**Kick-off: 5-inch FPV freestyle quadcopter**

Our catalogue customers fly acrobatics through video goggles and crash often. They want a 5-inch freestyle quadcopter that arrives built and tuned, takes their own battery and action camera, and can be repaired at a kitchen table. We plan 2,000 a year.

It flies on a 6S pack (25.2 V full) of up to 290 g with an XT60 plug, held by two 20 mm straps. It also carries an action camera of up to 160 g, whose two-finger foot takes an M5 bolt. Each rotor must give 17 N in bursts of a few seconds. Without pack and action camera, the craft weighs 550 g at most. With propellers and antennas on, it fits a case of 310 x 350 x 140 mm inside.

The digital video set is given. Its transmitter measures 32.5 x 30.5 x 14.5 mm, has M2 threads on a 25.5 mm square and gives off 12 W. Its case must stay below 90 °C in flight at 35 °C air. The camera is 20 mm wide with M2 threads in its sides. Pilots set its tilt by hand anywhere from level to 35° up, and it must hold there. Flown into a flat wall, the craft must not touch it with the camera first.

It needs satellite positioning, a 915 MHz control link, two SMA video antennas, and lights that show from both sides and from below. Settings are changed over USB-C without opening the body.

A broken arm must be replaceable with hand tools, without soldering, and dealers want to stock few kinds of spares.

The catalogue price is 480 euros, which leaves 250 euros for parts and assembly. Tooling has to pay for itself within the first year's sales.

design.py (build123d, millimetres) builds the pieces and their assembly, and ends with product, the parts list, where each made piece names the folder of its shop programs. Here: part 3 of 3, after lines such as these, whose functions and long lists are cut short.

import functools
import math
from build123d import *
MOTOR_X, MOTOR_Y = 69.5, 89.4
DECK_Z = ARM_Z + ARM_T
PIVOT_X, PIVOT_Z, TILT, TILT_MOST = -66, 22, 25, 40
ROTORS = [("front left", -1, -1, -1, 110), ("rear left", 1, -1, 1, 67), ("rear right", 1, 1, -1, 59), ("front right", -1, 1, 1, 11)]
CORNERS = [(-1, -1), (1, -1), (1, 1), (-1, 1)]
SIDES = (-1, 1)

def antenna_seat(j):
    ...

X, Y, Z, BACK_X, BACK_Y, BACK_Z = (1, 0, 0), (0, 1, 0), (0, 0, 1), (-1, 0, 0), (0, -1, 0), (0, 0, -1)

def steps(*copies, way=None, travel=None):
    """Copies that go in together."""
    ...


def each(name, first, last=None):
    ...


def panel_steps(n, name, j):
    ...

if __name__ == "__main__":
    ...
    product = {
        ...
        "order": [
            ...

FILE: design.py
            steps(*each("Lens nut", 2), way=Z, travel=10), steps(*each("Lens screw", 2), way=BACK_Z, travel=15),
            {"group": "cage", "steps": [
                steps("Right cheek-1"), steps("Camera damper-2", "Cage bar-1", way=BACK_Y, travel=10), steps("Bar screw-2", way=Y, travel=12),
                steps("Action camera mount-1", way=BACK_Y, travel=38), steps("Camera-1", "Camera lens-1", way=BACK_Y, travel=38), steps("Camera screw-3", "Camera screw-4", way=Y, travel=12),
                steps("Camera damper-1", way=BACK_Y, travel=10), steps("Left cheek-1", way=BACK_Y, travel=12), steps("Bar screw-1", "Camera screw-1", "Camera screw-2", way=BACK_Y, travel=12),
                steps("Left insert-1", way=BACK_Y, travel=8), steps("Right insert-1", way=Y, travel=8)]},
            steps("@cage", way=Z, travel=30), steps(*each("Cheek screw", 4), way=BACK_Z, travel=12),
            *panel_steps(1, "Left", -1), *panel_steps(2, "Right", 1), steps(*each("Wire cover", 4), way=Z, travel=10),
            steps("Top plate-1", way=BACK_Y, travel=40), steps(*each("Top screw", 4), *each("Front top screw", 2), *each("Mount screw", 2), way=Z, travel=12),
            steps("Battery pad-1", "Pad accent-1", way=Z, travel=6),
            *[steps(f"Antenna plug-{n}", f"Video antenna-{n}", way=antenna_seat(j).z_dir, travel=10) for n, j in enumerate(SIDES, 1)],
            steps(*each("Propeller CW", 2), *each("Propeller CCW", 2), way=Z, travel=18), steps(*each("Propeller nut", 4), way=Z, travel=12),
        ],
        "show": [
            {"move": {"camera tilt": -TILT}, "seconds": 0.8}, {"move": {"camera tilt": TILT_MOST - TILT}, "seconds": 0.8}, {"light": True, "seconds": 0.6},
            {"move": {name: sense * 360 for name, _, _, sense, _ in ROTORS}, "seconds": 1.3},
            {"move": {name: sense * 2880 for name, _, _, sense, _ in ROTORS}, "seconds": 3, "steady": True},
        ],
        "carries": [{"on": ["Battery pad-1"], "newtons": 21}, {"on": ["Action camera mount-1"], "newtons": 12}],  # the payloads at full thrust, 7.3 g
        "spec": {"grams": 485, "volts": 25.2, "size": [None, None, 118],
                 "loads": [{"on": f"Motor base-{n}", "newtons": 17, "way": [0, 0, 1], "at": [i * MOTOR_X, j * MOTOR_Y, DECK_Z]} for n, (i, j) in enumerate(CORNERS, 1)]},
    }
